**Product: tracked block-laying robot**

**Who needs it and why**
- Architecture schools and small landscape contractors build low zigzag walls from hollow bamboo blocks. Placing and screwing each block by hand is slow and uneven.
- They want a self-contained robot on rubber tracks, with one six-axis arm, that drives to the wall, lays the blocks and screws them down.

**Work**
- Blocks: 105 × 240 × 50 mm, 0.3 kg. Screws: 3.5 × 60 mm.
- Walls up to 0.5 m high, 1.5 m from the machine's centre line, in stretches of 1.2 m from one stand. Blocks lie along the wall or turned about 25° to it.
- At least 75 blocks ready between refills.
- Arm payload: 33 kg at the tool flange, besides the tool, for later jobs.

**Site**
- Indoors and outdoors, in dust and light showers, with no mains supply. Six hours of work per charge or fill.
- Ramps of 1 in 8, debris 75 mm high, travel at 0.5 m/s.
- The arm must work level on ground that falls 1 in 60.

**Limits**
- Without the arm: 3.1 m long, 1.4 m wide, 2.1 m high.
- Complete machine: 2,000 kg.

**Must fit**
- Tool flange to ISO 9409-1-100-6-M8, so that the users' other tools fit.
- An operator screen with a VESA 75 pattern.

**Safety and service**
- It stops when a person comes near, and a stop must not drop a block.
- The arm comes off in one piece. Energy store and tracks can be serviced on site with hand tools.

**Volume and cost**
- 12 machines a year.
- A premium product: reliability comes before price, but the volume won't pay for costly dedicated tooling.

**Design reasoning**

**A wall beside the machine, blocks in front of it**

The wall sets the arm. I want the tool to hang straight down, so the wrist centre stands 520 mm above the block: 135 mm to the flange and 385 mm to the lip of the extended cup. I choose links of 780 and 890 mm with a 100 mm elbow offset, on a shoulder 180 mm forward of axis 1 and 1,113 mm above the floor. The wrist then reaches 180 + 780 + √(890² + 100²) = 1,856 mm. Over the first course it is 543 mm below the shoulder and still reaches 1.76 m. Driving a screw needs the cup lifted, which puts the wrist 80 mm lower and leaves 1.74 m. The end of a 1.2 m stretch, centred on the arm, lies √(1.5² + 0.6²) = 1.62 m out. The cup stands 184 mm beside axis 6, which costs at most 0.1 m of reach within that axis's limits.

An arm in the middle of the deck would split the cabinets, and the front half would stand between the arm and the blocks. I put the arm on the centre line, 600 mm behind the front, and stack all cabinets on the rear.

The blocks could ride on the deck, but 84 of them fill a tray 900 by 275 mm, just where the arm turns. The tray stands on the floor in front instead, and two docking arms keep the carrier off it.

**Picking up and screwing down**

Jaws would need room beside each block, and the blocks stand 0.5 mm apart in the tray. An 80 mm suction cup needs none, and leaves 12 mm to each side of a 105 mm block. It hangs on an air cylinder with 80 mm of stroke. The screwdriver rides next to it on a slide with 185 mm. With the cup lifted, 97 mm of feed sets the screw nose on the block and 78 mm more brings the bit down. Cup and screw stand 137.5 mm apart, so both land on the block's centre line.

**Torque, axis by axis**

The rated load is 40 kg: 33 kg plus a tool of about 7 kg. I take its centre 100 mm beyond the flange.

- Axis 2, arm level: 40 × 9.81 × 1.9 = 746 N·m. The links, estimated at 78, 44, 25 and 7 kg with levers of 0.35, 0.83, 1.43 and 1.72 m, add 1,095 N·m. The 4.5 kW motor and 171:1 cycloidal reducer hold 2,070 N·m, so I leave out a balancer. The reducer itself is rated at 3,720 N·m.
- Axis 3 needs about 690 N·m and has 870.
- Axes 4 and 5 see 392 N × 0.235 m = 92 N·m from the load, and have 160 and 135.
- Axis 6 has 75 N·m, which allows the load to sit 0.19 m off its axis.
- Axis 1 lifts nothing when the carrier is level. Its 1,850 N·m turn about 330 kg·m² up to 175°/s in roughly half a second.

Motors 5 and 6 could sit in the wrist. That adds 2 × 3.3 × 9.81 × 0.82 = 53 N·m to axis 2 and makes the wrist bulkier where it works close to the tray's back. I keep them at the elbow and drive the wrist through a tube and a shaft inside the forearm. Two 7016 bearings carry the forearm. About 445 N·m at the front one bends the 80 mm spigot with only 12 MPa.

Base, turning frame and lower arm are ductile iron. From the elbow out the castings are A356 aluminium, since each kilogram halfway along the forearm costs axis 2 another 12 N·m. Sand casting suits twelve sets a year: its patterns and core boxes cost little beside dies, and only seats, faces and holes are machined. Motor covers are nylon powder prints, which need no tool.

**Tracks, jacks and hull**

At 1,750 kg the machine weighs 17.2 kN. A 1 in 8 ramp plus a tenth for rolling takes 3.9 kN. Turning on the spot takes about 2.9 kN per track (0.6 × 17.2 × 0.98 / 4 / 0.87). Each 2 kW motor with an 80:1 wheel drive gives 460 N·m on a 103 mm radius, or 4.5 kN.

Peak torque puts 22 kN on an idler. That bends its 50 mm journal, 77 mm from the track's middle, with 140 MPa, so the axles are 42CrMo4. A 20 mm beam backs the 10 mm hull side. The idler's clamp screws are reached through holes in its wheel, so a belt is tensioned or changed from outside.

Rubber belts give under a moving arm. Four self-locking screw jacks, 960 by 2,060 mm apart, take the weight while it works. At the 1,880 kg that I count, two of them alone would carry 9.2 kN each, and each is rated at 10. The loaded arm, stretched out over one corner, adds to that. This corner load has to be worked out before release, and above 10 kN the jacks must be stronger.

The hull is S235 plate and hollow section, cut by laser or plasma or sawn, then welded. The skins are 2 mm DC01, most of them bent, and screwed on. None of this needs dedicated tooling.

**Six hours without mains**

A generator would bring exhaust indoors. Three 51.2 V, 100 Ah lithium iron phosphate modules hold 15.4 kWh, and their 132 kg lie low in the hull. A 15 kVA inverter feeds the servo drives and the compressor.

**Lines through moving joints**

Eight cables rise in a 50 mm ring through the 62 mm bore of reducer 1. The cables of motors 3 to 6 run inside the lower arm. Air, sensor lead and the screw hose follow in conduits outside. A screw 60 mm long sets the hose's bends at R 105. The last conduit slides through a ring at the wrist, and its loop limits axis 4 to ±45°, axis 5 to −60° to +70° and axis 6 to −95° to +30°.

**Stopping without dropping**

Three scanners, three stop buttons and a radio pendant act on a safety controller that cuts the drives' torque and closes their brakes. Holding valves keep both cylinders up. The vacuum ejector runs without current, and a non-return valve keeps the block on the cup if the air fails.

**Building and servicing**

The hull is welded and painted first. Jacks, running gear, batteries, skins and cabinets follow. The arm is built and wired aside, lowered onto two guide pins and held by three M16 screws; nine plugs, an air line and the screw hose connect it. Batteries come out through a bay between arm and cabinets, once two deck panels and the cable gland plate are off and the arm's plugs are laid aside.

**Check against the brief**

- Size without the arm: met. 2,775 mm over docking arms and rear scanners, 1,259 mm over the screen, 1,867 mm high.
- Mass: to be weighed. The budget is 1,750 kg, but my count of the pieces comes nearer 1,880.
- Debris: met, with 88 mm under the lowest screw end in the hull's floor and 150 mm under the docking arms.
- Speed: met, 0.56 m/s.
- Ramp: met. The docking arms' tips are 150 mm up and 1,085 mm ahead of the first road wheel, where the ramp stands 1,085 / 8 = 136 mm high. At 90 mm they would touch any ramp steeper than 1 in 12. The drives' rating is enough.
- Levelling: met for travel. The jacks reach 50 mm below the belts, and 1 in 60 over their 2,273 mm diagonal takes 38. Their rating stays open until the corner load is known.
- Payload: met with the load's centre up to 100 mm beyond the flange. Axis 2 has about a tenth in hand, on estimated link masses.
- Wall height and distance: met for reach, with 1.74 − 0.1 = 1.64 m against 1.62 m.
- 1.2 m from one stand: missed. A block looks the same after half a turn, so the tool needs 180° of headings, and the conduit leaves axis 6 only 125°. Square to the side, a block along the wall would need −98°, just past the limit. The carrier has to move along the wall to bring each heading into range. The conduit must be re-laid to give axis 6 its 180°; the new loop has to be worked out.
- Block store: to be tested. The tray holds 84, and the cup takes each block with the wrist's centre 65 mm from the tray's back. The tool's conduit crosses that back about 130 mm below the wrist's centre, which is 97 + 520 − 130 = 487 mm up over the bottom layer, so the back ends at 450 mm. With a back of 825 mm only about 28 blocks in the upper layers could be reached. Both ends are open, as the wrist reaches over one of them at three of the eight columns. The descent to the lower layers has to be tried.
- Six hours: to be tested. It allows a mean draw of 2.5 kW.
- Dust and showers: to be tested. Filtered fans keep the cabinets under slight pressure. Each grille has a folded sheet hood, sealed to the wall along its top and open below, or the fans would draw water in over the 400 V drives.
- Tool flange: met for the screw circle, the 63 mm pilot, the dowel and the rim. The rim is 125 mm across like the standard's, since a tool that centres on it wouldn't fit one of 120. Axis 5 is held to 120° either way, as at −125° the rim would touch the wrist's fork.
- Screen pattern: met.
- Stopping for people: missed. The arm has no hard stops and relies on the safety controller. Axes 1 to 3 need buffered end stops, sized for full speed; their buffers and their seats on the castings have to be worked out. The front scanner, at about 690 mm, looks over the tray's back and over the blocks, which end at 97 + 10 × 50 = 597 mm; a back of 825 mm would hide a strip of floor from it. How it copes with the tool dipping into its view has to be tested, and that side must be barred off until then.
- Holding a block through a stop: to be tested.
- Service on site: met. Arm, batteries and belts come off with hand tools and a hoist.
- Cost: not costed.

The model that follows still lacks the conduit's new loop and the end stops, and can't be released until they are made and the jacks' corner load is worked out.

design.py (build123d, millimetres) builds the pieces and their assembly, and ends with product, the parts list, where each made piece names the folder of its shop programs. Its other words: bodies: what moves as one, the first standing still; joins: how the copies of a body hold; joints: a tree, each at 0 in the pose drawn; couples: gears, screws, belts and cables; springs: their two ends; cables: drawn only; order: each copy with the way it comes from, and how far; show: about six seconds of the product at work; beside: lies by the product; yearly: how many are made in a year; spec: the ratings, loads, sizes and flows of such a product; drives: what moves each axis; tools: tool points with their payload. Part 1 of 6:

FILE: design.py
"""Tracked block-laying robot: a rubber-tracked carrier with levelling jacks, a six-axis arm, a cup-and-screwdriver tool and its block tray."""

import math
from functools import cache

from build123d import *


# ---------------------------------------------------------------- Standard parts and fits

PITCH = {3: 0.5, 4: 0.7, 5: 0.8, 6: 1, 8: 1.25, 10: 1.5, 12: 1.75, 16: 2, 20: 2.5}  # ISO metric coarse
TAP_DRILL = {3: 2.5, 4: 3.3, 5: 4.2, 6: 5, 8: 6.8, 10: 8.5, 12: 10.2, 16: 14, 20: 17.5}
CLEAR = {3: 3.4, 4: 4.5, 5: 5.5, 6: 6.6, 8: 9, 10: 11, 12: 13.5, 16: 17.5, 20: 22}  # ISO 273 medium
CAP_HEAD = {3: 5.5, 4: 7, 5: 8.5, 6: 10, 8: 13, 10: 16, 12: 18, 16: 24}  # ISO 4762
HEX_KEY = {3: 2.5, 4: 3, 5: 4, 6: 5, 8: 6, 10: 8, 12: 10, 16: 14}
BUTTON_HEAD = {4: (7.6, 2.2, 2.5), 5: (9.5, 2.75, 3), 6: (10.5, 3.3, 4)}  # ISO 7380: across, high, key
THIN_NUT = {12: (18, 6), 16: (19, 3), 22: (28, 6)}  # ISO 4035, and the ring nuts of 16 and 22 mm panel controls: across flats, high
NUT, LOCK_NUT = {5: (8, 4.7), 24: (36, 21.5)}, {6: (10, 5.2, 7)}  # ISO 4032: across flats, high; ISO 7040: across flats, high, high with its nylon ring
CLINCH = {4: (5.4, 7.9, 2), 5: (6.4, 8.7, 2), 6: (8.7, 11, 4)}  # self-clinching nuts: hole, body, height
LOCK_WASHER, RIVET_NUT = (25.3, 48.5, 3.2), (11, 15, 1.5, 16)  # M24: bore, outside, thickness; M8: hole, head, its height, length
KEY = {16: (5, 2.3), 19: (6, 2.8), 20: (6, 2.8), 24: (8, 3.3)}  # DIN 6885 by shaft: width, depth in the hub
BEARING = {"6001": (12, 28, 8), "6004": (20, 42, 12), "6210": (50, 90, 20), "7016": (80, 125, 22), "61817": (85, 110, 13)}
RACEWAY = {"6210": 2.2, "7016": 2.5, "61817": 1.2}  # how deep the balls run in the inner ring
RING_CORNER = {"6210": -1.1}  # clears the fillet at the shaft's shoulder
PLAY, WIDE_PLAY = 0.04, 0.15  # comes off the diameter of a spigot, and of the one over 300
SEAT_TIGHT, SHAFT_TIGHT = 0.02, 0.01  # ball bearings sit in N7 seats and on k5 shafts
BACKLASH, FINE_BACKLASH = 0.06, 0.02  # of one gear, in modules; the fine one where no reducer follows the mesh
LEAD = -0.5  # lead-in chamfer; at a corner a negative size is a chamfer, a positive one a radius
CUT = Mode.SUBTRACT


# ---------------------------------------------------------------- Work planes and features

TOP = Plane.XY
UNDER = Plane(origin=(0, 0, 0), x_dir=(1, 0, 0), z_dir=(0, 0, -1))


def minus_y(x=0, z=0):
    """Faces -y; its sketch axes are x and z."""
    return Plane(origin=(x, 0, z), x_dir=(1, 0, 0), z_dir=(0, -1, 0))


def plus_y(x=0, z=0):
    """Faces +y; its sketch axes are x and -z."""
    return Plane(origin=(x, 0, z), x_dir=(1, 0, 0), z_dir=(0, 1, 0))


def plus_x(y=0, z=0):
    """Faces +x; its sketch axes are y and z."""
    return Plane(origin=(0, y, z), x_dir=(0, 1, 0), z_dir=(1, 0, 0))


def minus_x(y=0, z=0):
    """Faces -x; its sketch axes are -y and z."""
    return Plane(origin=(0, y, z), x_dir=(0, -1, 0), z_dir=(-1, 0, 0))


def polar(r, angle, centre=(0, 0)):
    return centre[0] + r * math.cos(math.radians(angle)), centre[1] + r * math.sin(math.radians(angle))


def ring(d, count, start=0, centre=(0, 0)):
    return [polar(d / 2, start + 360 * k / count, centre) for k in range(count)]


def grid(us, vs):
    return [(u, v) for u in us for v in vs]


def both(size):
    return -size, size


def rect(u0, u1, v0, v1, r=0):
    return [(u0, v0, r), (u1, v0, r), (u1, v1, r), (u0, v1, r)]


def mirrored(half):
    """An outline that is symmetric about its v axis, from the corners of one half."""
    return half + [(-c[0], *c[1:]) for c in reversed(half)]


def outline(corners):
    """A closed wire through corners (u, v) or (u, v, radius or -chamfer)."""
    spans = []
    for before, corner, after in zip(corners[-1:] + corners[:-1], corners, corners[1:] + corners[:1]):
        here, size = Vector(*corner[:2]), corner[2] if len(corner) > 2 else 0
        back, on = (Vector(*before[:2]) - here).normalized(), (Vector(*after[:2]) - here).normalized()
        half = math.radians(back.get_angle(on)) / 2
        leg = size / math.tan(half) if size > 0 else -size
        crown = here + (back + on).normalized() * (size / math.sin(half) - size) if size > 0 else None
        spans.append((here + back * leg, crown, here + on * leg))
    edges = []
    for (start, crown, end), following in zip(spans, spans[1:] + spans[:1]):
        if crown is not None:
            edges.append(Edge.make_three_point_arc(start, crown, end))
        elif (end - start).length > 1e-6:
            edges.append(Edge.make_line(start, end))
        if (following[0] - end).length > 1e-6:
            edges.append(Edge.make_line(end, following[0]))
    return Wire(edges)


def wrapped(circles):
    """The wire drawn tight round circles (u, v, radius), taken anticlockwise; one with a negative radius presses on it from outside."""
    ways = [math.degrees(math.atan2(b[1] - a[1], b[0] - a[0]) - math.acos((a[2] - b[2]) / math.dist(a[:2], b[:2]))) for a, b in zip(circles, circles[1:] + circles[:1])]
    edges = []
    for k, (a, b) in enumerate(zip(circles, circles[1:] + circles[:1])):
        sweep = (ways[k] - ways[k - 1]) % 360 - 360 * (a[2] < 0)
        edges.append(Edge.make_three_point_arc(*(polar(a[2], ways[k - 1] + sweep * f, a) for f in (0, 0.5, 1))))
        edges.append(Edge.make_line(polar(a[2], ways[k], a), polar(b[2], ways[k], b)))
    return Wire(edges)


def face_of(shape):
    return Face(shape if isinstance(shape, Wire) else outline(shape))


def prism(shape, low, high, at=TOP, mode=Mode.ADD):
    """Extrudes an outline between two heights over a plane."""
    extrude(at.offset(low) * face_of(shape), high - low, dir=at.z_dir, mode=mode)


def prisms(shapes, low, high, at=TOP, mode=Mode.ADD):
    extrude([at.offset(low) * face_of(shape) for shape in shapes], high - low, dir=at.z_dir, mode=mode)


def block(x0, x1, y0, y1, z0, z1, r=0, mode=Mode.ADD):
    prism(rect(x0, x1, y0, y1, r), z0, z1, mode=mode)


def rounds(points, d, low, high, at=TOP, mode=Mode.ADD):
    with Locations(*[at.location * Pos(u, v, (low + high) / 2) for u, v in points]):
        Cylinder(d / 2, high - low, mode=mode)


def disc(d, low, high, at=TOP):
    rounds([(0, 0)], d, low, high, at)


def drill(points, d, low, high, at=TOP):
    rounds(points, d, low, high, at, CUT)


def bore(d, low, high, at=TOP):
    drill([(0, 0)], d, low, high, at)


def half_section(profile):
    """The wire of a turned profile, whose corners are (diameter, height)."""
    return outline([(c[0] / 2, *c[1:]) for c in profile])


def turned(profile, at=TOP, mode=Mode.ADD):
    """Revolves a profile about the normal of a plane."""
    revolve(at * (Plane.XZ * Face(half_section(profile))), Axis(at.origin, at.z_dir), mode=mode)


def seat(d, floor, mouth, at=TOP):
    """A bored seat with a lead-in at its mouth."""
    turned([(0, floor), (d, floor), (d, mouth + LEAD), (d - 2 * LEAD, mouth), (0, mouth)], at, CUT)


def tap(points, m, mouth, depth, at=TOP):
    """Blind threads, drilled three pitches deeper than they are tapped."""
    drill(points, m, mouth - depth, mouth, at)
    drill(points, TAP_DRILL[m], mouth - depth - 3 * PITCH[m], mouth - depth, at)


def lofted(sections, at=TOP, ruled=False, mode=Mode.ADD):
    """A body through sections (height, outline) over a plane."""
    loft([at.offset(height) * face_of(shape) for height, shape in sections], ruled=ruled, mode=mode)


def blend(body, r):
    """Rounds the inside corners where the last feature meets the body."""
    fillet(body.edges(Select.NEW), r)


def band(path, t, r):
    """The section of a bent sheet: path is one face, the metal lies to its left, r is the inner bend radius."""
    points = [Vector(*p) for p in path]
    lefts = [Vector(0, 0, 1).cross((b - a).normalized()) for a, b in zip(points, points[1:])]
    near, far = [], []
    for k, p in enumerate(points):
        a, b = lefts[max(k - 1, 0)], lefts[min(k, len(lefts) - 1)]
        q, turn = p + (a + b) * (t / (1 + a.dot(b))), a.cross(b).Z
        radii = (0, 0) if abs(turn) < 1e-9 else (r + t, r) if turn > 0 else (r, r + t)
        near.append((p.X, p.Y, radii[0]))
        far.append((q.X, q.Y, radii[1]))
    return near + far[::-1]


def spur_outline(module, teeth, turn, backlash):
    """Involute teeth of 20 degrees; turn is in pitches."""
    pitch_r = module * teeth / 2
    base_r, root_r, tip_r = pitch_r * math.cos(math.radians(20)), pitch_r - 1.25 * module, pitch_r + module

    def involute(r):
        angle = math.acos(min(base_r / r, 1))
        return math.degrees(math.tan(angle) - angle)

    def half(r):
        return 90 / teeth - math.degrees(backlash / 2 * module / pitch_r) + involute(pitch_r) - involute(r)

    low_r, edges = max(base_r, root_r), []
    flank = [low_r, (low_r + tip_r) / 2, tip_r]
    for k in range(teeth):
        middle = (k + turn) * 360 / teeth
        rising, falling = [polar(r, middle - half(r)) for r in flank], [polar(r, middle + half(r)) for r in flank[::-1]]
        feet = polar(root_r, middle - half(root_r)), polar(root_r, middle + half(root_r))
        edges += [Edge.make_three_point_arc(*rising), Edge.make_line(rising[-1], falling[0]), Edge.make_three_point_arc(*falling)]
        if low_r > root_r:
            edges += [Edge.make_line(feet[0], rising[0]), Edge.make_line(falling[-1], feet[1])]
        edges.append(Edge.make_line(feet[1], polar(root_r, middle + 360 / teeth - half(root_r))))
    return Wire(edges)


def cut_teeth(module, teeth, low, high, turn=0.0, backlash=BACKLASH):
    """Cuts the gaps of a spur gear out of its turned blank."""
    gaps = Face(Wire.make_circle(module * (teeth + 6) / 2), [spur_outline(module, teeth, turn, backlash)])
    extrude(Pos(0, 0, low) * gaps, high - low, dir=(0, 0, 1), mode=CUT)


SYNC_MARK, SYNC_DEPTH = 4, 2.5


def sync_mark(at, height):
    """One of a pair of drilled spots that stand in line when their axis is at zero"""
    bore(SYNC_MARK, height - SYNC_DEPTH, height + 2, at)


STUD_POCKET, STUD_SINK, STUD_POINT = 14, 5, 4.2


def stud_holes(points, low, face, at):
    """For the studs that clamp a casting on the mill, with their nuts sunk under a face that is covered later"""
    drill(points, CLEAR[6], low, face, at)
    for point in points:
        turned([(0, face - STUD_SINK - STUD_POINT), (STUD_POCKET, face - STUD_SINK), (STUD_POCKET, face), (0, face)], at.shift_origin(at.from_local_coords(point)), CUT)


def keyway(d, low, high):
    width, depth = KEY[d]
    block(0, d / 2 + depth, *both(width / 2), low, high, mode=CUT)


# ---------------------------------------------------------------- Fasteners, bearings, seals and grommets

# Cap screws are class 12.9. Screws in the arm, tool and running gear go in with medium thread locker,
# the oil plugs with thread sealant, and the flanges round the wrist's grease rooms with flange sealant


def hexagon(across_flats):
    return ring(across_flats / math.cos(math.radians(30)), 6)


@cache
def make_cap_screw(m, length):
    with BuildPart() as screw:
        turned([(0, -length), (m, -length, -0.1 * m), (m, 0), (CAP_HEAD[m], 0), (CAP_HEAD[m], m, -0.1 * m), (0, m)])
        prism(hexagon(HEX_KEY[m]), 0.45 * m, m, mode=CUT)
    return screw.part


@cache
def make_button_screw(m, length):
    across, high, key = BUTTON_HEAD[m]
    with BuildPart() as screw:
        turned([(0, -length), (m, -length, -0.1 * m), (m, 0), (across, 0), (across, 0.2 * high), (0.8 * across, 0.65 * high), (0.45 * across, high), (0, high)])
        prism(hexagon(key), 0.4 * high, high, mode=CUT)
    return screw.part


@cache
def make_set_screw(m, length):
    with BuildPart() as screw:
        turned([(0, -length), (m, -length, -0.6), (m, 0), (0, 0)])
        prism(hexagon(m / 2), -0.4 * length, 0, mode=CUT)
    return screw.part


@cache
def make_hex_bolt(m, length):
    with BuildPart() as bolt:
        disc(m, -length, 0)
        prism(hexagon(THIN_NUT[m][0]), 0, 0.625 * m)
    return bolt.part


@cache
def make_thin_nut(m):
    across, high = THIN_NUT[m]
    with BuildPart() as nut:
        prism(hexagon(across), 0, high)
        bore(m, 0, high)
    return nut.part


@cache
def make_nut(m):
    with BuildPart() as nut:
        prism(hexagon(NUT[m][0]), 0, NUT[m][1])
        bore(m, 0, NUT[m][1])
    return nut.part


@cache
def make_lock_nut(m):
    across, high, top = LOCK_NUT[m]
    with BuildPart() as nut:
        prism(hexagon(across), 0, high)
        disc(0.94 * across, high, top)
        bore(m, 0, top)
    return nut.part


@cache
def make_clinch_nut(m):
    hole, body, high = CLINCH[m]
    with BuildPart() as nut:
        turned([(m, -0.9), (hole, -0.9), (hole, 0), (body, 0), (body, high), (m, high)])
    return nut.part


@cache
def make_clinch_stud(m, length):
    with BuildPart() as stud:
        turned([(0, 0), (m, 0), (m, length, -0.6), (0, length)])
    return stud.part


@cache
def make_rivet_nut():
    """Its knurled shank grips the hole; the bulge that setting raises behind the wall is left out"""
    hole, head, high, length = RIVET_NUT
    with BuildPart() as nut:
        turned([(8, -length), (hole + 0.04, -length, LEAD), (hole + 0.04, 0), (head, 0), (head, high), (8.4, high), (8.4, -6), (8, -6)])
    return nut.part


BLIND_RIVET, RIVET_HOLES = (4, 8, 1.3, 3.5, 5.5), (4.1, 4.3)  # ISO 15977, 4 x 8: shank, head, its height, grip, the bulge behind the wall; its holes in tube and sheet


@cache
def make_blind_rivet():
    """As set."""
    d, head, high, grip, bulge = BLIND_RIVET
    with BuildPart() as rivet:
        turned([(2.2, -grip - 2.5), (bulge, -grip - 2.5, -1), (bulge, -grip), (d, -grip), (d, 0), (head, 0), (head, 0.3 * high), (d, high), (2.2, high)])
    return rivet.part


@cache
def make_lock_washer():
    with BuildPart() as washer:
        turned(rect(*LOCK_WASHER[:2], 0, LOCK_WASHER[2]))
    return washer.part


@cache
def make_spring_pin(d, length):
    """ISO 8752, as it sits in its hole."""
    with BuildPart() as pin:
        turned([(0.6 * d, 0), (d + 0.04, 0, -0.1 * d), (d + 0.04, length, -0.1 * d), (0.6 * d, length)])
    return pin.part


@cache
def make_o_ring(inside, cord):
    with BuildPart() as o_ring:
        Torus((inside + cord) / 2, cord / 2)
    return o_ring.part


def o_ring_groove(size, face, way=-1):
    """Squeezes the cord by a quarter, and is four fifths full."""
    inside, cord = size
    turned(rect(inside - 0.3 * cord, inside + 2.3 * cord, *sorted((face, face + way * 0.75 * cord))), mode=CUT)


@cache
def make_threaded_rod(m, length):
    with BuildPart() as rod:
        turned([(0, -length), (m, -length, -0.6), (m, 0), (0, 0)])
    return rod.part


@cache
def make_pin(d, length):
    with BuildPart() as pin:
        turned([(0, 0), (d, 0, -0.1 * d), (d, length, -0.1 * d), (0, length)])
    return pin.part


def race_d(size):
    inside, outside, _ = BEARING[size]
    return inside + 0.32 * (outside - inside)


@cache
def make_inner_ring(size):
    inside, _, width = BEARING[size]
    with BuildPart() as inner:
        turned([(inside, 0, RING_CORNER.get(size, 0)), (race_d(size), 0), (race_d(size), width), (inside, width, RING_CORNER.get(size, 0))])
        if size in RACEWAY:
            turned(rect(race_d(size) - 2 * RACEWAY[size], race_d(size), 0.3 * width, 0.7 * width), mode=CUT)
    return inner.part


@cache
def make_outer_ring(size):
    """The outer ring with its balls and seals."""
    inside, outside, width = BEARING[size]
    land, gap = outside - 0.32 * (outside - inside), race_d(size) + 0.1
    with BuildPart() as outer:
        turned([(outside, 0), (outside, width), (land, width), (land, width - 0.3), (gap, width - 0.3), (gap, 0.3), (land, 0.3), (land, 0)])
        if size in RACEWAY:
            turned(rect(gap - 2 * RACEWAY[size], gap, 0.3 * width + 0.02, 0.7 * width - 0.02))
    return outer.part


@cache
def make_grommet(hole, wall):
    """Pushed in from outside by its small, tapered lip."""
    with BuildPart() as grommet:
        turned([(hole - 6, -2), (hole, -2), (hole + 1.5, -0.5), (hole + 1.5, 0), (hole, 0), (hole, wall), (hole + 3, wall), (hole + 3, wall + 2, 1), (hole - 6, wall + 2)])
    return grommet.part


@cache
def make_lip_seal(shaft, outside, width):
    """DIN 3760 form A; the oil is on the side of z = 0."""
    with BuildPart() as seal:
        turned([(outside, 0), (outside, width), (shaft + 2, width), (shaft, 0.4 * width), (shaft, 0.2 * width), (shaft + 4, 0.2 * width), (shaft + 6, width - 2), (outside - 4, width - 2), (outside - 4, 0)])
    return seal.part



# Flange square, pilot, screw circle, screw, shaft, shaft length, then the lengths of stator, brake and resolver
MOTOR = {"large": (130, 110, 145, 8, 24, 65, 190, 45, 35), "middle": (100, 95, 115, 8, 19, 55, 140, 38, 30), "small": (80, 70, 90, 5, 16, 35, 100, 32, 24)}
MOTOR_FLANGE, MOTOR_PILOT, SOCKET = 12, 3, 22
MOTOR_RING, R1_RING, R2_RING, HEAD_RING = {"large": (116, 2), "small": (72, 1.5)}, (322, 2.5), (252, 2), (78, 1.5)  # O-rings that close the gears' rooms: bore, cord


def motor_holes(size, centre=(0, 0)):
    return ring(MOTOR[size][2], 4, 45, centre)


def socket_z(size):
    return -sum(MOTOR[size][6:]) - SOCKET / 2


@cache
def make_stator(size):
    """Housing with winding and bearings; z = 0 is the flange face and the shaft points to +z."""
    square, pilot, _, m, shaft, _, length, _, _ = MOTOR[size]
    with BuildPart() as stator:
        prism(rect(*both(square / 2), *both(square / 2), square / 8), -MOTOR_FLANGE, 0)
        turned([(0, -length), (square - 4, -length), (square - 4, 0), (pilot - PLAY, 0), (pilot - PLAY, MOTOR_PILOT, LEAD), (0, MOTOR_PILOT)])
        bore(0.55 * square + 1, 15 - length, -25)
        bore(shaft + 0.1, -length, MOTOR_PILOT)
        drill(motor_holes(size), CLEAR[m], -MOTOR_FLANGE, 0)
        if size in MOTOR_RING:
            o_ring_groove(MOTOR_RING[size], 0)
    return stator.part


@cache
def make_rotor(size):
    """Shaft with its key, magnet drum, brake disc and resolver rotor."""
    square, _, _, _, shaft, out, length, brake, resolver = MOTOR[size]
    width, depth = KEY[shaft]
    with BuildPart() as rotor:
        turned([(0, 8 - length - brake - resolver), (shaft, 8 - length - brake - resolver), (shaft, out, LEAD), (0, out)])
        disc(0.55 * square, 16 - length, -26)
        disc(0.7 * square, -length - 9, -length - 3)
        disc(0.35 * square, -length - brake - 13, -length - brake - 3)
        block(0, shaft / 2 + depth - 0.3, *both(width / 2 - 0.01), 8, out - 2)
    return rotor.part


@cache
def make_brake(size):
    square, _, _, _, shaft, _, length, brake, _ = MOTOR[size]
    with BuildPart() as coil:
        turned([(shaft + 2, -length - brake), (square - 6, -length - brake), (square - 6, -length), (0.7 * square + 2, -length), (0.7 * square + 2, -length - 9.3), (shaft + 2, -length - 9.3)])
    return coil.part


@cache
def make_resolver(size):
    """End cap with the multi-turn resolver, which knows the axis's place after a power cut, and the keyed socket for the one cable that brings power, brake and feedback."""
    square, _, _, _, shaft, _, length, brake, resolver = MOTOR[size]
    front, back = -length - brake, -length - brake - resolver
    with BuildPart() as cap:
        turned([(0, back), (square - 8, back, -3), (square - 8, front), (0.35 * square + 1, front), (0.35 * square + 1, front - 14), (shaft + 2, front - 14), (shaft + 2, back + 6), (0, back + 6)])
        disc(SOCKET, back - SOCKET, back)
    return cap.part


# Axis 1: hollow cycloidal reducer whose case turns; heights are from the arm's foot
R1_FLANGE, R1_BODY, R1_CARRIER, R1_PILOT, R1_TUBE, R1_HUB = 372, 310, 270, 318, 70, 130
R1_FOOT, R1_FLANGE_Z, R1_TOP, R1_HUB_Z = 50, 135, 155, 163
R1_CASE_HOLES, R1_FOOT_HOLES, R1_HUB_HOLES = ring(346, 10, 18), ring(220, 12, 15), ring(110, 6)
R1_RATIO = 33.86


@cache
def make_reducer_1_carrier():
    """Fixed carrier with the cycloid discs, main bearings and cable tube."""
    with BuildPart() as carrier:
        turned([(62, R1_FOOT - 5), (140 - PLAY, R1_FOOT - 5, LEAD), (140 - PLAY, R1_FOOT), (R1_CARRIER, R1_FOOT), (R1_CARRIER, 85), (R1_CARRIER + 16, 85), (R1_CARRIER + 16, 125), (R1_CARRIER, 125),
                (R1_CARRIER, 150), (R1_HUB + 1, 150), (R1_HUB + 1, 130), (R1_HUB + 11, 130), (R1_HUB + 11, 120), (R1_TUBE, 120), (R1_TUBE, 215, -1), (62, 215)])
        drill(R1_FOOT_HOLES, 12, R1_FOOT, R1_FOOT + 26)
    return carrier.part


@cache
def make_reducer_1_case():
    gap = R1_CARRIER + 0.1
    with BuildPart() as case:
        turned([(gap, 62), (R1_BODY, 62, -2), (R1_BODY, R1_FLANGE_Z), (R1_FLANGE, R1_FLANGE_Z, -1), (R1_FLANGE, R1_TOP, -1), (R1_PILOT - WIDE_PLAY, R1_TOP), (R1_PILOT - WIDE_PLAY, R1_TOP + 5, LEAD), (gap, R1_TOP + 5),
                (gap, 125.1), (gap + 16, 125.1), (gap + 16, 84.9), (gap, 84.9)])
        drill(R1_CASE_HOLES, CLEAR[12], R1_FLANGE_Z, R1_TOP)
        o_ring_groove(R1_RING, R1_TOP)
    return case.part


@cache
def make_reducer_1_input():
    with BuildPart() as hub:
        turned([(R1_TUBE + 0.1, 120.05), (R1_HUB + 10, 120.05), (R1_HUB + 10, 129.95), (R1_HUB, 129.95), (R1_HUB, R1_HUB_Z), (90 - PLAY, R1_HUB_Z), (90 - PLAY, R1_HUB_Z + 8, LEAD), (R1_TUBE + 0.1, R1_HUB_Z + 8)])
        drill(R1_HUB_HOLES, 8, R1_HUB_Z - 18, R1_HUB_Z)
    return hub.part


# In-line cycloidal and planetary reducers; z = 0 is the case's seating face and the output points to +z.
# Flange and its thickness, body and its length, output and its height, output pilot, case screws (circle, count, size), output screws, motor, motor face, ratio
REDUCER = {
    "axis 2": (295, 22, 250, 80, 230, 40, 140, (272, 12, 12), (186, 12, 12), "large", -145, 171),
    "axis 3": (204, 14, 170, 46, 150, 30, 80, (188, 12, 8), (116, 8, 10), "middle", -86, 161),
    "track": (184, 14, 140, 30, 120, 115, 60, (166, 8, 10), (92, 8, 10), "middle", -30, 80),
}


def case_holes(kind):
    circle, count, _ = REDUCER[kind][7]
    return ring(circle, count, 180 / count)


def output_holes(kind):
    circle, count, _ = REDUCER[kind][8]
    return ring(circle, count, 180 / count)


@cache
def make_reducer_case(kind):
    flange, thick, body, length, output, high, _, screws, _, motor, motor_z, _ = REDUCER[kind]
    nose = max(high - 30, thick)
    with BuildPart() as case:
        turned([(0, -length), (body - PLAY, -length, -1), (body - PLAY, 0), (flange, 0, LEAD), (flange, thick, LEAD), (0, thick)])
        if nose > thick:
            turned([(0, thick), (body + 4, thick), (body + 4, nose, -6), (0, nose)])
        if motor == "middle":
            if motor_z < -length:
                prism(rect(*both(50), *both(50), 10), motor_z, -length)
            bore(MOTOR[motor][1], motor_z, motor_z + 4)
            drill(motor_holes(motor), 8, motor_z, motor_z + 16)
        bore(output + 0.1, 20 - length, nose)
        bore(output + 10.1, 24.9 - length, nose - 4.9)
        bore(MOTOR[motor][4] + 18.1, motor_z, 0)
        drill(case_holes(kind), CLEAR[screws[2]], 0, thick)
        if kind == "axis 2":
            o_ring_groove(R2_RING, 0, 1)
    return case.part


@cache
def make_reducer_output(kind):
    """Output carrier with the gearing and main bearings."""
    _, thick, _, length, output, high, pilot, _, screws, motor, motor_z, _ = REDUCER[kind]
    with BuildPart() as carrier:
        turned([(0, 21 - length), (output, 21 - length), (output, high, -1), (pilot - PLAY, high), (pilot - PLAY, high + 5, LEAD), (0, high + 5)])
        disc(output + 10, 25 - length, max(high - 30, thick) - 5)
        bore(MOTOR[motor][4] + 18.1, 21 - length, max(motor_z + 75, 0) + 0.1)
        drill(output_holes(kind), screws[2], high - 2.2 * screws[2], high)
    return carrier.part


@cache
def make_reducer_input(kind):
    """Input gear with a keyed clamping hub for the motor's shaft."""
    motor, motor_z = REDUCER[kind][9:11]
    shaft, out = MOTOR[motor][4:6]
    with BuildPart() as gear:
        disc(shaft + 18, motor_z + 6, max(motor_z + 75, 0))
        seat(shaft, -motor_z - out - 2, -motor_z - 6, UNDER)
        keyway(shaft, motor_z + 6, motor_z + out + 2)
    return gear.part


# Axis 4 planetary head: z = 0 is its front face
HEAD_LENGTH, HEAD_PILOT, HEAD_SHAFT, HEAD_OUT, HEAD_RATIO = 62, 60, 20, 58, 20
HEAD_HOLES = ring(70, 4, 45)


@cache
def make_gearhead_case():
    with BuildPart() as case:
        turned([(0, -HEAD_LENGTH), (80, -HEAD_LENGTH), (80, -12), (85, -10), (85, 0), (HEAD_PILOT - PLAY, 0), (HEAD_PILOT - PLAY, 3, LEAD), (0, 3)])
        prism(rect(*both(40), *both(40), 10), -HEAD_LENGTH, 14 - HEAD_LENGTH)
        bore(MOTOR["small"][1], -HEAD_LENGTH, 4 - HEAD_LENGTH)
        bore(28.1, -HEAD_LENGTH, -22)
        bore(54.1, -24.1, -7.9)
        bore(HEAD_SHAFT + 0.1, -8, 3)
        drill(motor_holes("small"), 5, -HEAD_LENGTH, 14 - HEAD_LENGTH)
        drill(HEAD_HOLES, 6, -13, 0)
        o_ring_groove(HEAD_RING, 0)
    return case.part


@cache
def make_gearhead_output():
    with BuildPart() as shaft:
        turned([(0, -24), (54, -24), (54, -8), (HEAD_SHAFT, -8), (HEAD_SHAFT, HEAD_OUT, LEAD), (0, HEAD_OUT)])
        block(0, HEAD_SHAFT / 2 + KEY[HEAD_SHAFT][1] - 0.3, *both(KEY[HEAD_SHAFT][0] / 2 - 0.01), 25, HEAD_OUT - 1)
    return shaft.part


@cache
def make_gearhead_input():
    with BuildPart() as sun:
        disc(28, 6 - HEAD_LENGTH, -24.2)
        bore(16, 6 - HEAD_LENGTH, -26)
        keyway(16, 6 - HEAD_LENGTH, -26)
    return sun.part


# Wrist: mitre gears of module 2 with their apex at the origin and their body toward -z
MITRE_MODULE, MITRE_TEETH, MITRE_BACK, MITRE_PIN, MITRE_SHOULDER = 2, 24, 46, 37, 36
SHAFT_END, PULLEY_HUB, PULLEY_PIN, BELT_IN, BELT_WIDTH, PULLEY_D = 117, 86, 97.5, 103, 12, 37.1  # HTD 5M, 24 teeth
BELT_BACK, ROLLER_D, ROLLER_HUB, ROLLER_THROW = PULLEY_D / 2 + 1.7, 28, 15, 3.5
ROLLER_PRESS = 7.5  # how far the roller presses the belt in, at the middle of its travel


@cache
def mitre_teeth():
    cone, radius = math.radians(45), MITRE_MODULE * MITRE_TEETH / 2
    base, step = math.asin(math.sin(cone) * math.cos(math.radians(20))), MITRE_MODULE * math.sin(cone) / radius

    def unwound(angle):
        angle = max(angle, base)
        return math.degrees(math.acos(min(math.cos(angle) / math.cos(base), 1)) / math.sin(base) - math.acos(min(math.tan(base) / math.tan(angle), 1)))

    flank = [(angle, 90 / MITRE_TEETH - 0.2 + unwound(cone) - unwound(angle)) for angle in (cone - 1.25 * step, cone - 0.5 * step, cone + 0.25 * step, cone + step)]
    tooth = [(angle, -half) for angle, half in flank] + flank[::-1]
    with BuildPart() as teeth:
        lofted([(-depth, [polar(depth * math.tan(angle), k * 360 / MITRE_TEETH + turn) for k in range(MITRE_TEETH) for angle, turn in tooth]) for depth in (28, 14)], ruled=True)
        turned([(0, -27), (42, -27), (54, -21), (40, -14.5), (30, -19.5), (0, -19.5)], mode=Mode.INTERSECT)
    return teeth.part


@cache
def make_mitre_gear(shaft):
    """Bored for the 12 mm shaft or the 20 mm tube, with a cross pin."""
    with BuildPart() as gear:
        add(mitre_teeth())
        turned([(0, -MITRE_BACK), (shaft + 7, -MITRE_BACK), (shaft + 7, -MITRE_BACK + 3), (shaft + 12, -MITRE_BACK + 3), (shaft + 12, -26), (0, -26)])
        seat(shaft, 26 if shaft > 12 else 14, MITRE_BACK, UNDER)
        bore(min(shaft, 14), -26, -14)
        bore(4, *both(20), plus_x(0, -MITRE_PIN))
    return gear.part


@cache
def make_mitre_shaft():
    with BuildPart() as gear:
        add(mitre_teeth())
        turned([(0, -SHAFT_END), (12 + SHAFT_TIGHT, -SHAFT_END, LEAD), (12 + SHAFT_TIGHT, -MITRE_SHOULDER), (16, -MITRE_SHOULDER), (16, -26), (0, -26)])
        bore(4, *both(6), plus_x(0, -PULLEY_PIN))
    return gear.part


@cache
def make_pulley():
    """Stands where it sits on a mitre shaft. It has an inner flange only, so that the belt slides on."""
    with BuildPart() as pulley:
        turned([(12, -PULLEY_HUB, LEAD), (16, -PULLEY_HUB), (16, -PULLEY_HUB - 2), (20, -PULLEY_HUB - 2), (20, 2 - BELT_IN), (43, 2 - BELT_IN), (43, 0.5 - BELT_IN), (PULLEY_D, 0.5 - BELT_IN),
                (PULLEY_D, -SHAFT_END), (12, -SHAFT_END)])
        drill(ring(PULLEY_D - 1.2, 24), 3.1, -SHAFT_END, 0.5 - BELT_IN)
        bore(4, *both(10), plus_x(0, -PULLEY_PIN))
    return pulley.part


@cache
def make_wrist_belt(centres):
    """Its teeth are left out"""
    x, y = ROLLER_AT[0] - FOREARM + centres, ROLLER_AT[1]
    with BuildPart() as belt:
        for r, mode in ((BELT_BACK, Mode.ADD), (PULLEY_D / 2, CUT)):
            prism(wrapped([(0, 0, r), (centres, 0, r), (x, y, r - BELT_BACK - ROLLER_D / 2)]), 0, BELT_WIDTH, mode=mode)
    return belt.part


@cache
def make_roller_hub():
    """Turned about its off-centre screw, it presses the roller 4 to 11 mm into the belt."""
    with BuildPart() as hub:
        turned([(0, 0), (24, 0), (24, 4.4), (20, 4.4), (20, 9), (22, 9), (22, 12), (20, 12), (20, ROLLER_HUB), (0, ROLLER_HUB)])
        drill([(-ROLLER_THROW, 0)], CLEAR[6], 0, ROLLER_HUB)
    return hub.part


@cache
def make_tension_roller():
    """Runs on the belt's back; its flange keeps the belt on the pulleys."""
    with BuildPart() as roller:
        turned([(20.1, 4.5), (ROLLER_D, 4.5), (ROLLER_D, 17.5), (ROLLER_D + 3, 17.5), (ROLLER_D + 3, 18.5), (20.1, 18.5), (20.1, 12.05), (22.1, 12.05), (22.1, 8.95), (20.1, 8.95)])
    return roller.part


# Strain wave reducers with cross-roller bearings; heights are from the wrist centre
TILT_FLAT, FORK_GAP, CHEEK = 44, 60, 98
# Reducer 5 is a size 32 unit: a flexspline of 3.2 inches in a case with a 113 pilot and a 138 flange
W5_FLANGE, W5_BODY, W5_RACE, W5_SPLINE, W5_SEAT, W5_PILOT, W5_RATIO = 139, 113, 94, 82, 84, 26, 80
W5_CASE_HOLES, W5_OUT_HOLES = ring(125, 12, 15), ring(48, 12, 15)
W6_CASE, W6_SEAT, W6_FRONT, W6_FACE, W6_PILOT, W6_RATIO = 112, 84, 112, 118, 56, 50
W6_CASE_HOLES, W6_OUT_HOLES = ring(101, 8, 22.5), ring(78, 6, 30)


@cache
def make_wave_5_case():
    gap = W5_SPLINE + 0.1
    with BuildPart() as case:
        turned([(gap, FORK_GAP), (W5_BODY - PLAY, FORK_GAP, LEAD), (W5_BODY - PLAY, W5_SEAT), (W5_FLANGE - 1, W5_SEAT), (W5_FLANGE - 1, W5_SEAT + 10), (24, W5_SEAT + 10), (24, PULLEY_HUB - 0.5), (12.1, PULLEY_HUB - 0.5),
                (12.1, 82.1), (gap, 82.1), (gap, 72.1), (W5_RACE + 0.1, 72.1), (W5_RACE + 0.1, 63.9), (gap, 63.9)])
        drill(W5_CASE_HOLES, CLEAR[5], W5_SEAT, W5_SEAT + 10)
    return case.part


@cache
def make_wave_5_output():
    with BuildPart() as cup:
        turned([(0, TILT_FLAT - 3), (W5_PILOT - PLAY, TILT_FLAT - 3, LEAD), (W5_PILOT - PLAY, TILT_FLAT), (W5_SPLINE, TILT_FLAT, LEAD), (W5_SPLINE, 64), (W5_RACE, 64), (W5_RACE, 72), (W5_SPLINE, 72),
                (W5_SPLINE, 81.5), (W5_SPLINE - 2, 81.5), (W5_SPLINE - 2, 62), (0, 62)])
        drill(W5_OUT_HOLES, 6, TILT_FLAT, TILT_FLAT + 15)
    return cup.part


@cache
def make_wave_5_input():
    with BuildPart() as generator:
        turned([(0, 70), (W5_SPLINE - 2.1, 70), (W5_SPLINE - 2.1, 82), (12, 82), (12, SHAFT_END, LEAD), (0, SHAFT_END)])
        bore(4, *both(6), plus_x(0, PULLEY_PIN))
    return generator.part


@cache
def make_wave_6_case():
    with BuildPart() as case:
        turned([(12.1, 48), (30, 48), (30, 70), (W6_PILOT - PLAY, 76, LEAD), (W6_PILOT - PLAY, W6_SEAT), (W6_CASE, W6_SEAT), (W6_CASE, W6_FRONT, -1), (88.1, W6_FRONT), (88.1, 106.1), (91.1, 106.1), (91.1, 99.9), (88.1, 99.9), (88.1, 87.9), (12.1, 87.9)])
        drill(W6_CASE_HOLES, CLEAR[4], W6_SEAT, W6_FRONT)
        drill(W6_CASE_HOLES, 7.5, W6_FRONT - 5, W6_FRONT)
    return case.part


@cache
def make_wave_6_output():
    with BuildPart() as cup:
        turned([(0, 102), (66, 102), (66, 88.5), (88, 88.5), (88, 100), (91, 100), (91, 106), (88, 106), (88, W6_FACE, LEAD), (40 - PLAY, W6_FACE), (40 - PLAY, W6_FACE + 4, LEAD), (0, W6_FACE + 4)])
        drill(W6_OUT_HOLES, 6, W6_FACE - 13, W6_FACE)
    return cup.part


@cache
def make_wave_6_input():
    with BuildPart() as generator:
        turned([(0, 21), (12, 21, LEAD), (12, 88), (65.9, 88), (65.9, 99), (0, 99)])
        bore(4, *both(6), plus_x(0, MITRE_PIN))
    return generator.part


@cache
def make_coupling():
    """Rigid clamp coupling, keyed on the motor's side."""
    with BuildPart() as coupling:
        turned([(16, 0, LEAD), (30, 0, LEAD), (30, 40, LEAD), (12, 40, LEAD), (12, 23.5), (16, 23.5)])
        keyway(16, 0, 23.5)
    return coupling.part


NEEDLE = 20, 26, 10  # HK 2010


@cache
def make_needle_bearing():
    with BuildPart() as cup:
        turned(rect(NEEDLE[0] + 0.06, NEEDLE[1] + 0.04, 0, NEEDLE[2]))
    return cup.part


@cache
def make_journal_pin():
    """ISO 8734, hardened and ground."""
    with BuildPart() as pin:
        turned([(0, 0), (NEEDLE[0] + 0.02, 0, -1), (NEEDLE[0] + 0.02, 40, -1), (0, 40)])
    return pin.part


BUSH = 15, 16  # ISO 2795: outside, length


@cache
def make_shaft_bush():
    with BuildPart() as bush:
        turned(rect(12.06, BUSH[0] + 0.04, 0, BUSH[1], LEAD))
    return bush.part


# ---------------------------------------------------------------- Arm: links and pose

ARM_Y, ARM_Z = -510, 678  # axis 1 on the carrier
SHOULDER_X, SHOULDER_Z, LOWER_ARM, ELBOW_OFFSET, FOREARM, FLANGE = 180, 435, 780, 100, 890, 135
POSE_1, POSE_2, POSE_3, POSE_5 = 86, 64, -9, 35  # axis 1 counts from the carrier's front


# ---------------------------------------------------------------- Base

BASE_TOP, BASE_FLOOR, FOOT_HEIGHT, FOOT_CIRCLE, FOOT_ANGLES = 118, 25, 28, 550, (-90, 30, 150)
FOOT_HOLES = [polar(FOOT_CIRCLE / 2, angle) for angle in FOOT_ANGLES]
GUIDE_HOLES = [polar(FOOT_CIRCLE / 2 - 8, angle) for angle in (41, 139)]
BOX_X, BOX_FRONT, BOX_REAR, BOX_TOP = 135, 290, 450, 195  # the connector box behind the base
BOX_Y = (BOX_FRONT + BOX_REAR) / 2
BOX_SCREWS = grid(both(112), (BOX_Y - 58, BOX_Y + 58))
BASE_WALL, BOX_DRAFT = 13, 4
# The cables from the cabinets, with their diameters; each is plugged into the box's rear wall, so the arm is wired aside and comes off whole
ARM_LINES = {"motor 1": 14, "motor 3": 12, "motor 4": 11, "sensors": 7, "brakes": 7, "motor 2": 14, "screwdriver": 8, "motor 5": 11, "motor 6": 11}
SOCKET_WALL = Plane(origin=(0, BOX_REAR + BOX_DRAFT, 0), x_dir=(1, 0, 0), z_dir=(0, BOX_TOP, BOX_DRAFT))
BASE_SOCKETS = [(26 * (k - 4), -125 if k % 2 else -70) for k in range(len(ARM_LINES))]
SOCKET_THREAD, SOCKET_DEPTH, PLUG_REACH, PLUG_LEG = (20, 1.5), 20, 66, 45


def foot_plane(angle):
    return TOP.rotated((0, 0, angle))


@cache
def base_outside():
    with BuildPart() as outside:
        turned([(0, 0), (484, 0), (470, 88, 30), (412, BASE_TOP, 8), (0, BASE_TOP)])
        bore_slope = [(0, R1_FOOT), (R1_BODY + 12, R1_FOOT, 6), (R1_BODY + 18, BASE_TOP), (0, BASE_TOP)]
        for angle in FOOT_ANGLES:
            lofted([(0, [(170, -115), (308, -62, 36), (308, 62, 36), (170, 115)]), (FOOT_HEIGHT, [(170, -113), (306, -60, 35), (306, 60, 35), (170, 113)])], foot_plane(angle), ruled=True)
            blend(outside, 5)
            for side in both(1):
                lofted([(FOOT_HEIGHT - 4, rect(200, 296, side * 33 - 9, side * 33 + 9, 8)), (100, rect(200, 232, side * 33 - 7, side * 33 + 7, 6))], foot_plane(angle), ruled=True)
        lofted([(0, rect(-100, 100, 190, BOX_FRONT + 20, 8)), (96, rect(-96, 96, 194, BOX_FRONT + 16, 8))], ruled=True)
        lofted([(0, rect(*both(BOX_X + BOX_DRAFT), BOX_FRONT - BOX_DRAFT, BOX_REAR + BOX_DRAFT, 24)), (BOX_TOP, rect(*both(BOX_X), BOX_FRONT, BOX_REAR, 20))], ruled=True)
        blend(outside, 8)
        turned(bore_slope, mode=CUT)
    return outside.part


@cache
def base_inside():
    """The hollow under the base and in its connector box"""
    with BuildPart() as inside:
        turned([(0, 0), (484 - 2 * BASE_WALL, 0), (445, 82, 16), (402, BASE_TOP - 14, 6), (R1_BODY + 46, BASE_TOP - 14, 6), (R1_BODY + 40, BASE_FLOOR, 8), (0, BASE_FLOOR)])
        lofted([(0, rect(-86, 86, 200, BOX_FRONT + 30, 8)), (82, rect(-83, 83, 203, BOX_FRONT + 27, 8))], ruled=True)
        lofted([(0, rect(*both(BOX_X - 7), BOX_FRONT + 7, BOX_REAR - 7, 14)), (BOX_TOP - 16, rect(*both(BOX_X - 11), BOX_FRONT + 11, BOX_REAR - 11, 10))], ruled=True)
        lofted([(BOX_TOP - 20, rect(*both(101), BOX_Y - 53, BOX_Y + 53, 12)), (BOX_TOP + 4, rect(*both(100), BOX_Y - 52, BOX_Y + 52, 11))], ruled=True)
    return inside.part


@cache
def make_base():
    with BuildPart() as base:
        add(base_outside())
        add(base_inside(), mode=CUT)
        seat(140, BASE_FLOOR, R1_FOOT)
        drill(R1_FOOT_HOLES, CLEAR[12], BASE_FLOOR, R1_FOOT)
        drill(FOOT_HOLES, 26, FOOT_HEIGHT - 2, FOOT_HEIGHT)
        drill(FOOT_HOLES, CLEAR[16], 0, FOOT_HEIGHT)
        drill(GUIDE_HOLES[:1], 16, 0, FOOT_HEIGHT)
        drill(GUIDE_HOLES[1:], 16.5, 0, FOOT_HEIGHT)  # one pin locates, the other only clocks
        drill(BOX_SCREWS, 5, BOX_TOP - 17, BOX_TOP)
        drill(BASE_SOCKETS, SOCKET_THREAD[0], -BASE_WALL, 1, SOCKET_WALL)
        sync_mark(TOP.shift_origin((197, 0, 0)), BASE_TOP)
    return base.part


@cache
def make_arm_socket():
    """M23 bulkhead socket, keyed"""
    with BuildPart() as socket:
        turned([(0, -SOCKET_DEPTH), (18, -SOCKET_DEPTH), (18, -10), (SOCKET_THREAD[0], -10), (SOCKET_THREAD[0], 0), (23, 0), (23, 22, LEAD), (0, 22)])
        prism(hexagon(25), 0, 6)
    return socket.part


@cache
def make_arm_plug():
    """Angled M23 plug with its coupling nut and cable clamp; its cable leaves along +y"""
    with BuildPart() as plug:
        turned([(23, 10), (27, 10, -1), (27, 32, -1), (22, 32), (22, PLUG_REACH + 11, 6), (0, PLUG_REACH + 11), (0, 22), (23, 22)])
        turned([(0, 0), (20, 0), (20, PLUG_LEG - 14), (23, PLUG_LEG - 14), (23, PLUG_LEG, -2), (0, PLUG_LEG)], plus_y(0, PLUG_REACH))
    return plug.part


BOARD_SIZE, BOARD_HOLES, BOARD_GAP, BOARD_T, LID_T = (150, 76), grid((-70, 0, 70), both(33)), 50, 1.6, 3
BUTTON_PITCH, BUTTON_D, BUTTON_DEPTH, BOARD_PLUG = 23, 16, 26, (-35, -26)
BRAKE_BUTTONS, ENABLE_BUTTON = [(BUTTON_PITCH * (k - 2.5), 18) for k in range(6)], (-2.5 * BUTTON_PITCH, -14)
BUTTONS = BRAKE_BUTTONS + [ENABLE_BUTTON]


@cache
def make_box_lid():
    with BuildPart() as lid:
        block(*both(BOX_X - 2), *both(78), 0, LID_T, r=18)
        drill([(x, y - BOX_Y) for x, y in BOX_SCREWS], CLEAR[5], 0, LID_T)
        drill(BOARD_HOLES, CLEAR[3], 0, LID_T)
        drill(BUTTONS, BUTTON_D + 0.2, 0, LID_T)
    return lid.part


@cache
def make_brake_button():
    """Sealed and sprung, with its flat cap sunk in the bezel. A brake is free only while its own button and the enabling button are both held down"""
    with BuildPart() as button:
        turned([(0, -BUTTON_DEPTH), (14, -BUTTON_DEPTH), (14, -14), (BUTTON_D, -14), (BUTTON_D, 0), (19, 0), (19, 2.5, -1), (13, 2.5), (13, 2), (0, 2)])
    return button.part


@cache
def make_brake_board():
    """Joins the lid's buttons to the arm's brakes"""
    with BuildPart() as board:
        block(*both(BOARD_SIZE[0] / 2), *both(BOARD_SIZE[1] / 2), 0, BOARD_T)
        drill(BOARD_HOLES, 3.2, 0, BOARD_T)
    return board.part


@cache
def make_board_spacer():
    with BuildPart() as spacer:
        prism(hexagon(5.5), 0, BOARD_GAP)
        bore(3, 0, BOARD_GAP)
    return spacer.part


# ---------------------------------------------------------------- Turning frame

GEAR_1 = (3, 22, 102)  # module, pinion, wheel
MOTOR_1_X, MOTOR_1_Z = -GEAR_1[0] * (GEAR_1[1] + GEAR_1[2]) / 2, 280
GEAR_ROOM_TOP, FRAME_SEAL = 197, (R1_TUBE, 90, 10)
SHOULDER_SEAT, SHOULDER_BACK = 70, 75  # the reducer's and the motor's faces, each side of the arm's plane
HOOD_SCREWS = ring(164, 4)
OIL_PLUGS_1, OIL_PLUGS_2, PLUG_1_Z, PLUG_2_Y = [polar(130, angle) for angle in (72, 135, 225, 288)], ring(224, 3, 90), 227.4, 69.5  # to fill and drain reducers 1 and 2
MOTOR_1 = Plane(origin=(MOTOR_1_X, 0, 0))
RIM_HOLES = [plus_x(0, 198).rotated((0, 0, angle)) for angle in (-66, -59)]  # two spare threads in the frame's rim, for a hose clip
SHOULDER_IN, SHOULDER_OUT = minus_y(SHOULDER_X, SHOULDER_Z), plus_y(SHOULDER_X, SHOULDER_Z)
FEED_PADS, FEED_PAD_D = ring(304, 3, 50), 46  # on the drum's inner wall; through them the seat of reducer 2 is fed in casting


def pedestal(inset):
    return [(52 + inset, 205), (186 - inset, 205), (196 - inset, 252), (306 - inset, 356), (180, 470), (36 + inset, 400)]


@cache
def frame_outside():
    with BuildPart() as outside:
        turned([(0, R1_TOP), (392, R1_TOP), (388, 222, 20), (0, 240)])
        turned([(0, R1_TOP), (132, R1_TOP, 6), (140, 205, 40), (190, 250, 12), (190, MOTOR_1_Z), (0, MOTOR_1_Z)], MOTOR_1)
        blend(outside, 8)
        lofted([(-58, pedestal(4)), (0, pedestal(0)), (62, pedestal(4))], minus_y(), ruled=True)
        turned([(0, -SHOULDER_SEAT), (318, -SHOULDER_SEAT), (324, 0), (318, SHOULDER_BACK - 8, 22), (196, SHOULDER_BACK - 4), (192, SHOULDER_BACK), (0, SHOULDER_BACK)], SHOULDER_OUT)
    return outside.part


@cache
def frame_inside():
    """The cored rooms of reducer 2, the centre gear and its pinion"""
    with BuildPart() as inside:
        turned([(0, -SHOULDER_SEAT), (244, -SHOULDER_SEAT), (244, -42), (284, -35, 6), (284, 48, 12), (0, 50)], SHOULDER_OUT)
        drill(FEED_PADS, FEED_PAD_D, -SHOULDER_SEAT, SHOULDER_BACK, SHOULDER_OUT)
        prism([(66, 228, 10), (172, 228, 10), (182, 264, 10), (240, 322), (180, 400), (56, 400)], -46, 42, minus_y())
        turned([(0, R1_TOP), (R1_PILOT - 6, R1_TOP), (R1_PILOT - 6, GEAR_ROOM_TOP), (274, GEAR_ROOM_TOP), (264, 206, 6), (132, 212, 6), (120, GEAR_ROOM_TOP), (0, GEAR_ROOM_TOP)])
        turned([(0, 164), (84, 164, 6), (100, MOTOR_1_Z), (0, MOTOR_1_Z)], MOTOR_1)
    return inside.part

@cache
def make_turning_frame():
    with BuildPart() as frame:
        add(frame_outside())
        add(frame_inside(), mode=CUT)
        seat(R1_PILOT, -GEAR_ROOM_TOP, -R1_TOP, UNDER)
        seat(FRAME_SEAL[1], -GEAR_ROOM_TOP - FRAME_SEAL[2], -GEAR_ROOM_TOP, UNDER)
        bore(76, GEAR_ROOM_TOP, 245)
        tap(R1_CASE_HOLES, 12, -R1_TOP, 24, UNDER)
        drill(OIL_PLUGS_1, 10, GEAR_ROOM_TOP, 240)
        drill(OIL_PLUGS_2, 10, 40, SHOULDER_BACK, SHOULDER_OUT)
        seat(MOTOR["large"][1], MOTOR_1_Z - 6, MOTOR_1_Z, MOTOR_1)
        tap(motor_holes("large"), 8, MOTOR_1_Z, 16, MOTOR_1)
        tap(HOOD_SCREWS, 5, MOTOR_1_Z, 10, MOTOR_1)
        seat(REDUCER["axis 2"][2], 36, SHOULDER_SEAT, SHOULDER_IN)
        tap(case_holes("axis 2"), 12, SHOULDER_SEAT, 21, SHOULDER_IN)
        seat(MOTOR["large"][1], 45, SHOULDER_BACK, SHOULDER_OUT)
        tap(motor_holes("large"), 8, SHOULDER_BACK, 16, SHOULDER_OUT)
        tap(HOOD_SCREWS, 5, SHOULDER_BACK, 10, SHOULDER_OUT)
        for at in RIM_HOLES:
            tap([(0, 0)], 10, 196, 16, at)
        sync_mark(plus_y(0, R1_TOP + 8), 196)
        sync_mark(minus_x(10 - SHOULDER_SEAT, SHOULDER_Z), 159.5 - SHOULDER_X)
    return frame.part


CENTRE_GEAR = [(90, 0, LEAD), (GEAR_1[0] * (GEAR_1[2] + 2), 0), (GEAR_1[0] * (GEAR_1[2] + 2), 30), (270, 30, LEAD), (270, 12), (90, 12, LEAD)]
PINION_1 = [(24, 0, LEAD), (GEAR_1[0] * (GEAR_1[1] + 2), 0), (GEAR_1[0] * (GEAR_1[1] + 2), 29), (48, 29), (48, 106, LEAD), (24, 106, LEAD)]
PINION_1_Z, PINION_1_SCREW = 166, 80


@cache
def make_centre_gear():
    with BuildPart() as gear:
        turned(CENTRE_GEAR)
        cut_teeth(GEAR_1[0], GEAR_1[2], 0, 30)
        drill(R1_HUB_HOLES, CLEAR[8], 0, 12)
    return gear.part


@cache
def make_axis_1_pinion():
    with BuildPart() as pinion:
        turned(PINION_1)
        cut_teeth(GEAR_1[0], GEAR_1[1], 0, 29, 0.5)
        keyway(24, 0, 106)
        bore(6, 0, 24, minus_x(0, PINION_1_SCREW))
    return pinion.part


HOOD_HEIGHT, HOOD_FOOT, HOOD_EXIT, HOOD_SEAM = 328, 8, 285, 316
HOOD_VENTS = [rect(u - 12, u + 12, 18, 24, 2.5) for u in both(34)]


@cache
def make_motor_hood():
    """Covers the motor of axis 1 or 2; the cable leaves on the +x side."""
    with BuildPart() as hood:
        block(*both(74), *both(74), 0, HOOD_HEIGHT, r=26)
        fillet(hood.edges().group_by(Axis.Z)[-1], 10)
        extrude(Pos(0, 0, HOOD_SEAM) * Face(outline(rect(*both(80), *both(80))), [outline(rect(*both(73), *both(73), 25))]), 1.5, dir=(0, 0, 1), mode=CUT)
        for side in (plus_x(), minus_y()):
            prisms(HOOD_VENTS, *both(74), side, CUT)
        disc(184, 0, HOOD_FOOT)
        block(*both(70.5), *both(70.5), 0, HOOD_HEIGHT - 5, r=22.5, mode=CUT)
        drill(HOOD_SCREWS, CLEAR[5], 0, HOOD_FOOT)
        prism(rect(*both(24), HOOD_EXIT - 22, HOOD_EXIT + 30, 16), 60, 80, plus_x(), CUT)
    return hood.part


# ---------------------------------------------------------------- Lower arm

ARM_PARTING, ARM_WALL = 158, 9  # distances from the arm's plane are toward -y
# Each hub: place along the arm, diameter, inner face, outer face, pocket, pocket floor, reducer, cap screws
HUBS = {"shoulder": (0, 270, 110, 208, 222, 134, "axis 2", ring(244, 6)), "elbow": (LOWER_ARM, 200, 118, 196, 152, 138, "axis 3", ring(174, 6))}
# Along the arm: back edge, front edge, outer face, inner face
ARM_ROWS = [(20, -124, 120, 199, 117), (110, -112, 101, 201, 118), (210, -96, 85, 202, 119), (400, -85, 79, 201, 120), (600, -81, 77, 197, 122), (770, -86, 86, 190, 125)]
ARM_BOSSES, CLIP_BOSSES, BOSS_FACE = grid(both(52), (207, 430)), grid([-36], (320, 530)), 206
# The cables of motors 3 to 6 run inside, from a cored hole in the outer face to one in the back edge: its plane, diameter, and heights under and over the wall
ARM_WAYS = {"in": (minus_y(0, 200), 56, 180, 204), "out": (minus_x(-ARM_PARTING, 650), 48, 60, 84)}


def arm_sections(wall):
    sections = []
    for z, back, front, outer, inner in ARM_ROWS:
        edge = wall * (2 if z == ARM_ROWS[-1][0] else 1)  # the hollow narrows into the elbow's pocket
        x0, x1, y0, y1, r = back + edge, front - edge, wall - outer, -wall - inner, 26 - wall
        sections.append((z, [(x0, -ARM_PARTING), (x0 + 2, y0, r), (x1 - 2, y0, r), (x1, -ARM_PARTING), (x1 - 2, y1, r), (x0 + 2, y1, r)]))
    return sections


@cache
def lower_arm_outside():
    with BuildPart() as outside:
        lofted(arm_sections(0))
        for z, d, inner, outer, *_ in HUBS.values():
            turned([(0, inner), (d - 4, inner, 5), (d, ARM_PARTING), (d - 4, outer, 6), (0, outer)], minus_y(0, z))
        for x, z in ARM_BOSSES + CLIP_BOSSES:
            turned([(0, 186), (28, 186), (25, BOSS_FACE), (0, BOSS_FACE)], minus_y(x, z))
            blend(outside, 3)
    return outside.part


@cache
def lower_arm_inside():
    with BuildPart() as inside:
        lofted(arm_sections(ARM_WALL))
        for z, d, inner, outer, pocket, floor, *_ in HUBS.values():
            bore(d - 12, inner, floor + 6, minus_y(0, z))
            bore(d - 12, outer - 22, outer, minus_y(0, z))
            turned([(0, floor), (pocket - 4, floor), (pocket, outer), (0, outer)], minus_y(0, z))
        for at, d, under, over in ARM_WAYS.values():
            turned([(0, under), (d - 2, under), (d, over), (0, over)], at)
    return inside.part


@cache
def make_lower_arm():
    with BuildPart() as arm:
        add(lower_arm_outside())
        add(lower_arm_inside(), mode=CUT)
        for z, d, inner, outer, _, floor, reducer, cap_screws in HUBS.values():
            sync_mark(minus_x(-inner - 10, z), d / 2 - 1.5)
            seat(REDUCER[reducer][6], -floor, -inner, plus_y(0, z))
            drill(output_holes(reducer), CLEAR[REDUCER[reducer][8][2]], inner, floor, minus_y(0, z))
            tap(cap_screws, 5, outer, 10, minus_y(0, z))
        drill(ARM_BOSSES + CLIP_BOSSES, 6, 180, BOSS_FACE, minus_y())
    return arm.part


SHOULDER_CAP, CAP_WINDOWS = [(0, 0), (256, 0), (256, 5, 1.5), (222, 5), (206, 9, 20), (0, 9)], [(-14, -78), (-40, 50), (26, 48)]


@cache
def make_shoulder_cap():
    with BuildPart() as cap:
        turned(SHOULDER_CAP)
        drill(HUBS["shoulder"][7], CLEAR[5], 0, 6)
        drill(CAP_WINDOWS, 16, 0, 10)
    return cap.part


@cache
def make_elbow_cap():
    """Dished round a centre boss, with an oval window toward the shoulder."""
    with BuildPart() as cap:
        turned([(24, 5, 1), (24, -12), (128, -12, 6), (140, 0), (186, 0), (186, 5, 2), (134, 5, 3), (118, -8, 5), (84, -8, 5), (66, 5, 4)])
        drill(HUBS["elbow"][7], CLEAR[5], 0, 6)
        with BuildSketch(Plane.XY.offset(-13)):
            with Locations((0, -55)):
                Ellipse(36, 17)
        extrude(amount=20, mode=CUT)
    return cap.part


CONDUIT_D, CLIP_REACH, CLIP_HEIGHT = 36, 34, 23


@cache
def make_conduit_clip():
    """The conduit runs along y."""
    with BuildPart() as clip:
        block(-10, CLIP_REACH, *both(9), 0, 5, r=3)
        disc(CONDUIT_D + 9, *both(8), minus_y(CLIP_REACH, CLIP_HEIGHT))
        bore(CONDUIT_D + 1, *both(9), minus_y(CLIP_REACH, CLIP_HEIGHT))
        bore(CLEAR[6], 0, 5)
    return clip.part


GUIDE_BORE, GUIDE_WALL, GUIDE_HALF = CONDUIT_D + 5, 5, 10


@cache
def make_conduit_guide():
    """A smooth ring whose flared mouths let the conduit's ribs run through; it stands on the clip's foot, and the conduit runs along y."""
    axis, outside = minus_y(CLIP_REACH, CLIP_HEIGHT), GUIDE_BORE + 2 * GUIDE_WALL
    with BuildPart() as guide:
        block(-10, CLIP_REACH - 10, *both(9), 0, 5, r=3)
        bore(outside - 2, *both(GUIDE_HALF), axis)
        turned([(GUIDE_BORE, -GUIDE_HALF, 4), (outside, -GUIDE_HALF), (outside, GUIDE_HALF), (GUIDE_BORE, GUIDE_HALF, 4)], axis)
        bore(CLEAR[6], 0, 5)
    return guide.part


# ---------------------------------------------------------------- Elbow housing, motor plate and gear case

GEAR_4, GEAR_5 = (2, 21, 63), (2, 42, 42)  # module, pinion, wheel
WRIST_CENTRES = GEAR_4[0] * (GEAR_4[1] + GEAR_4[2]) / 2
MOTOR_4_AT, MOTOR_5_AT, MOTOR_6_AT = (0, ELBOW_OFFSET + WRIST_CENTRES), (WRIST_CENTRES, ELBOW_OFFSET), (0, ELBOW_OFFSET)
ELBOW_REAR, ELBOW_FRONT, ELBOW_SEAT, ELBOW_SIDE, ELBOW_WALL, MOTOR_PLATE = -135, 130, 88, 158, 8, 15
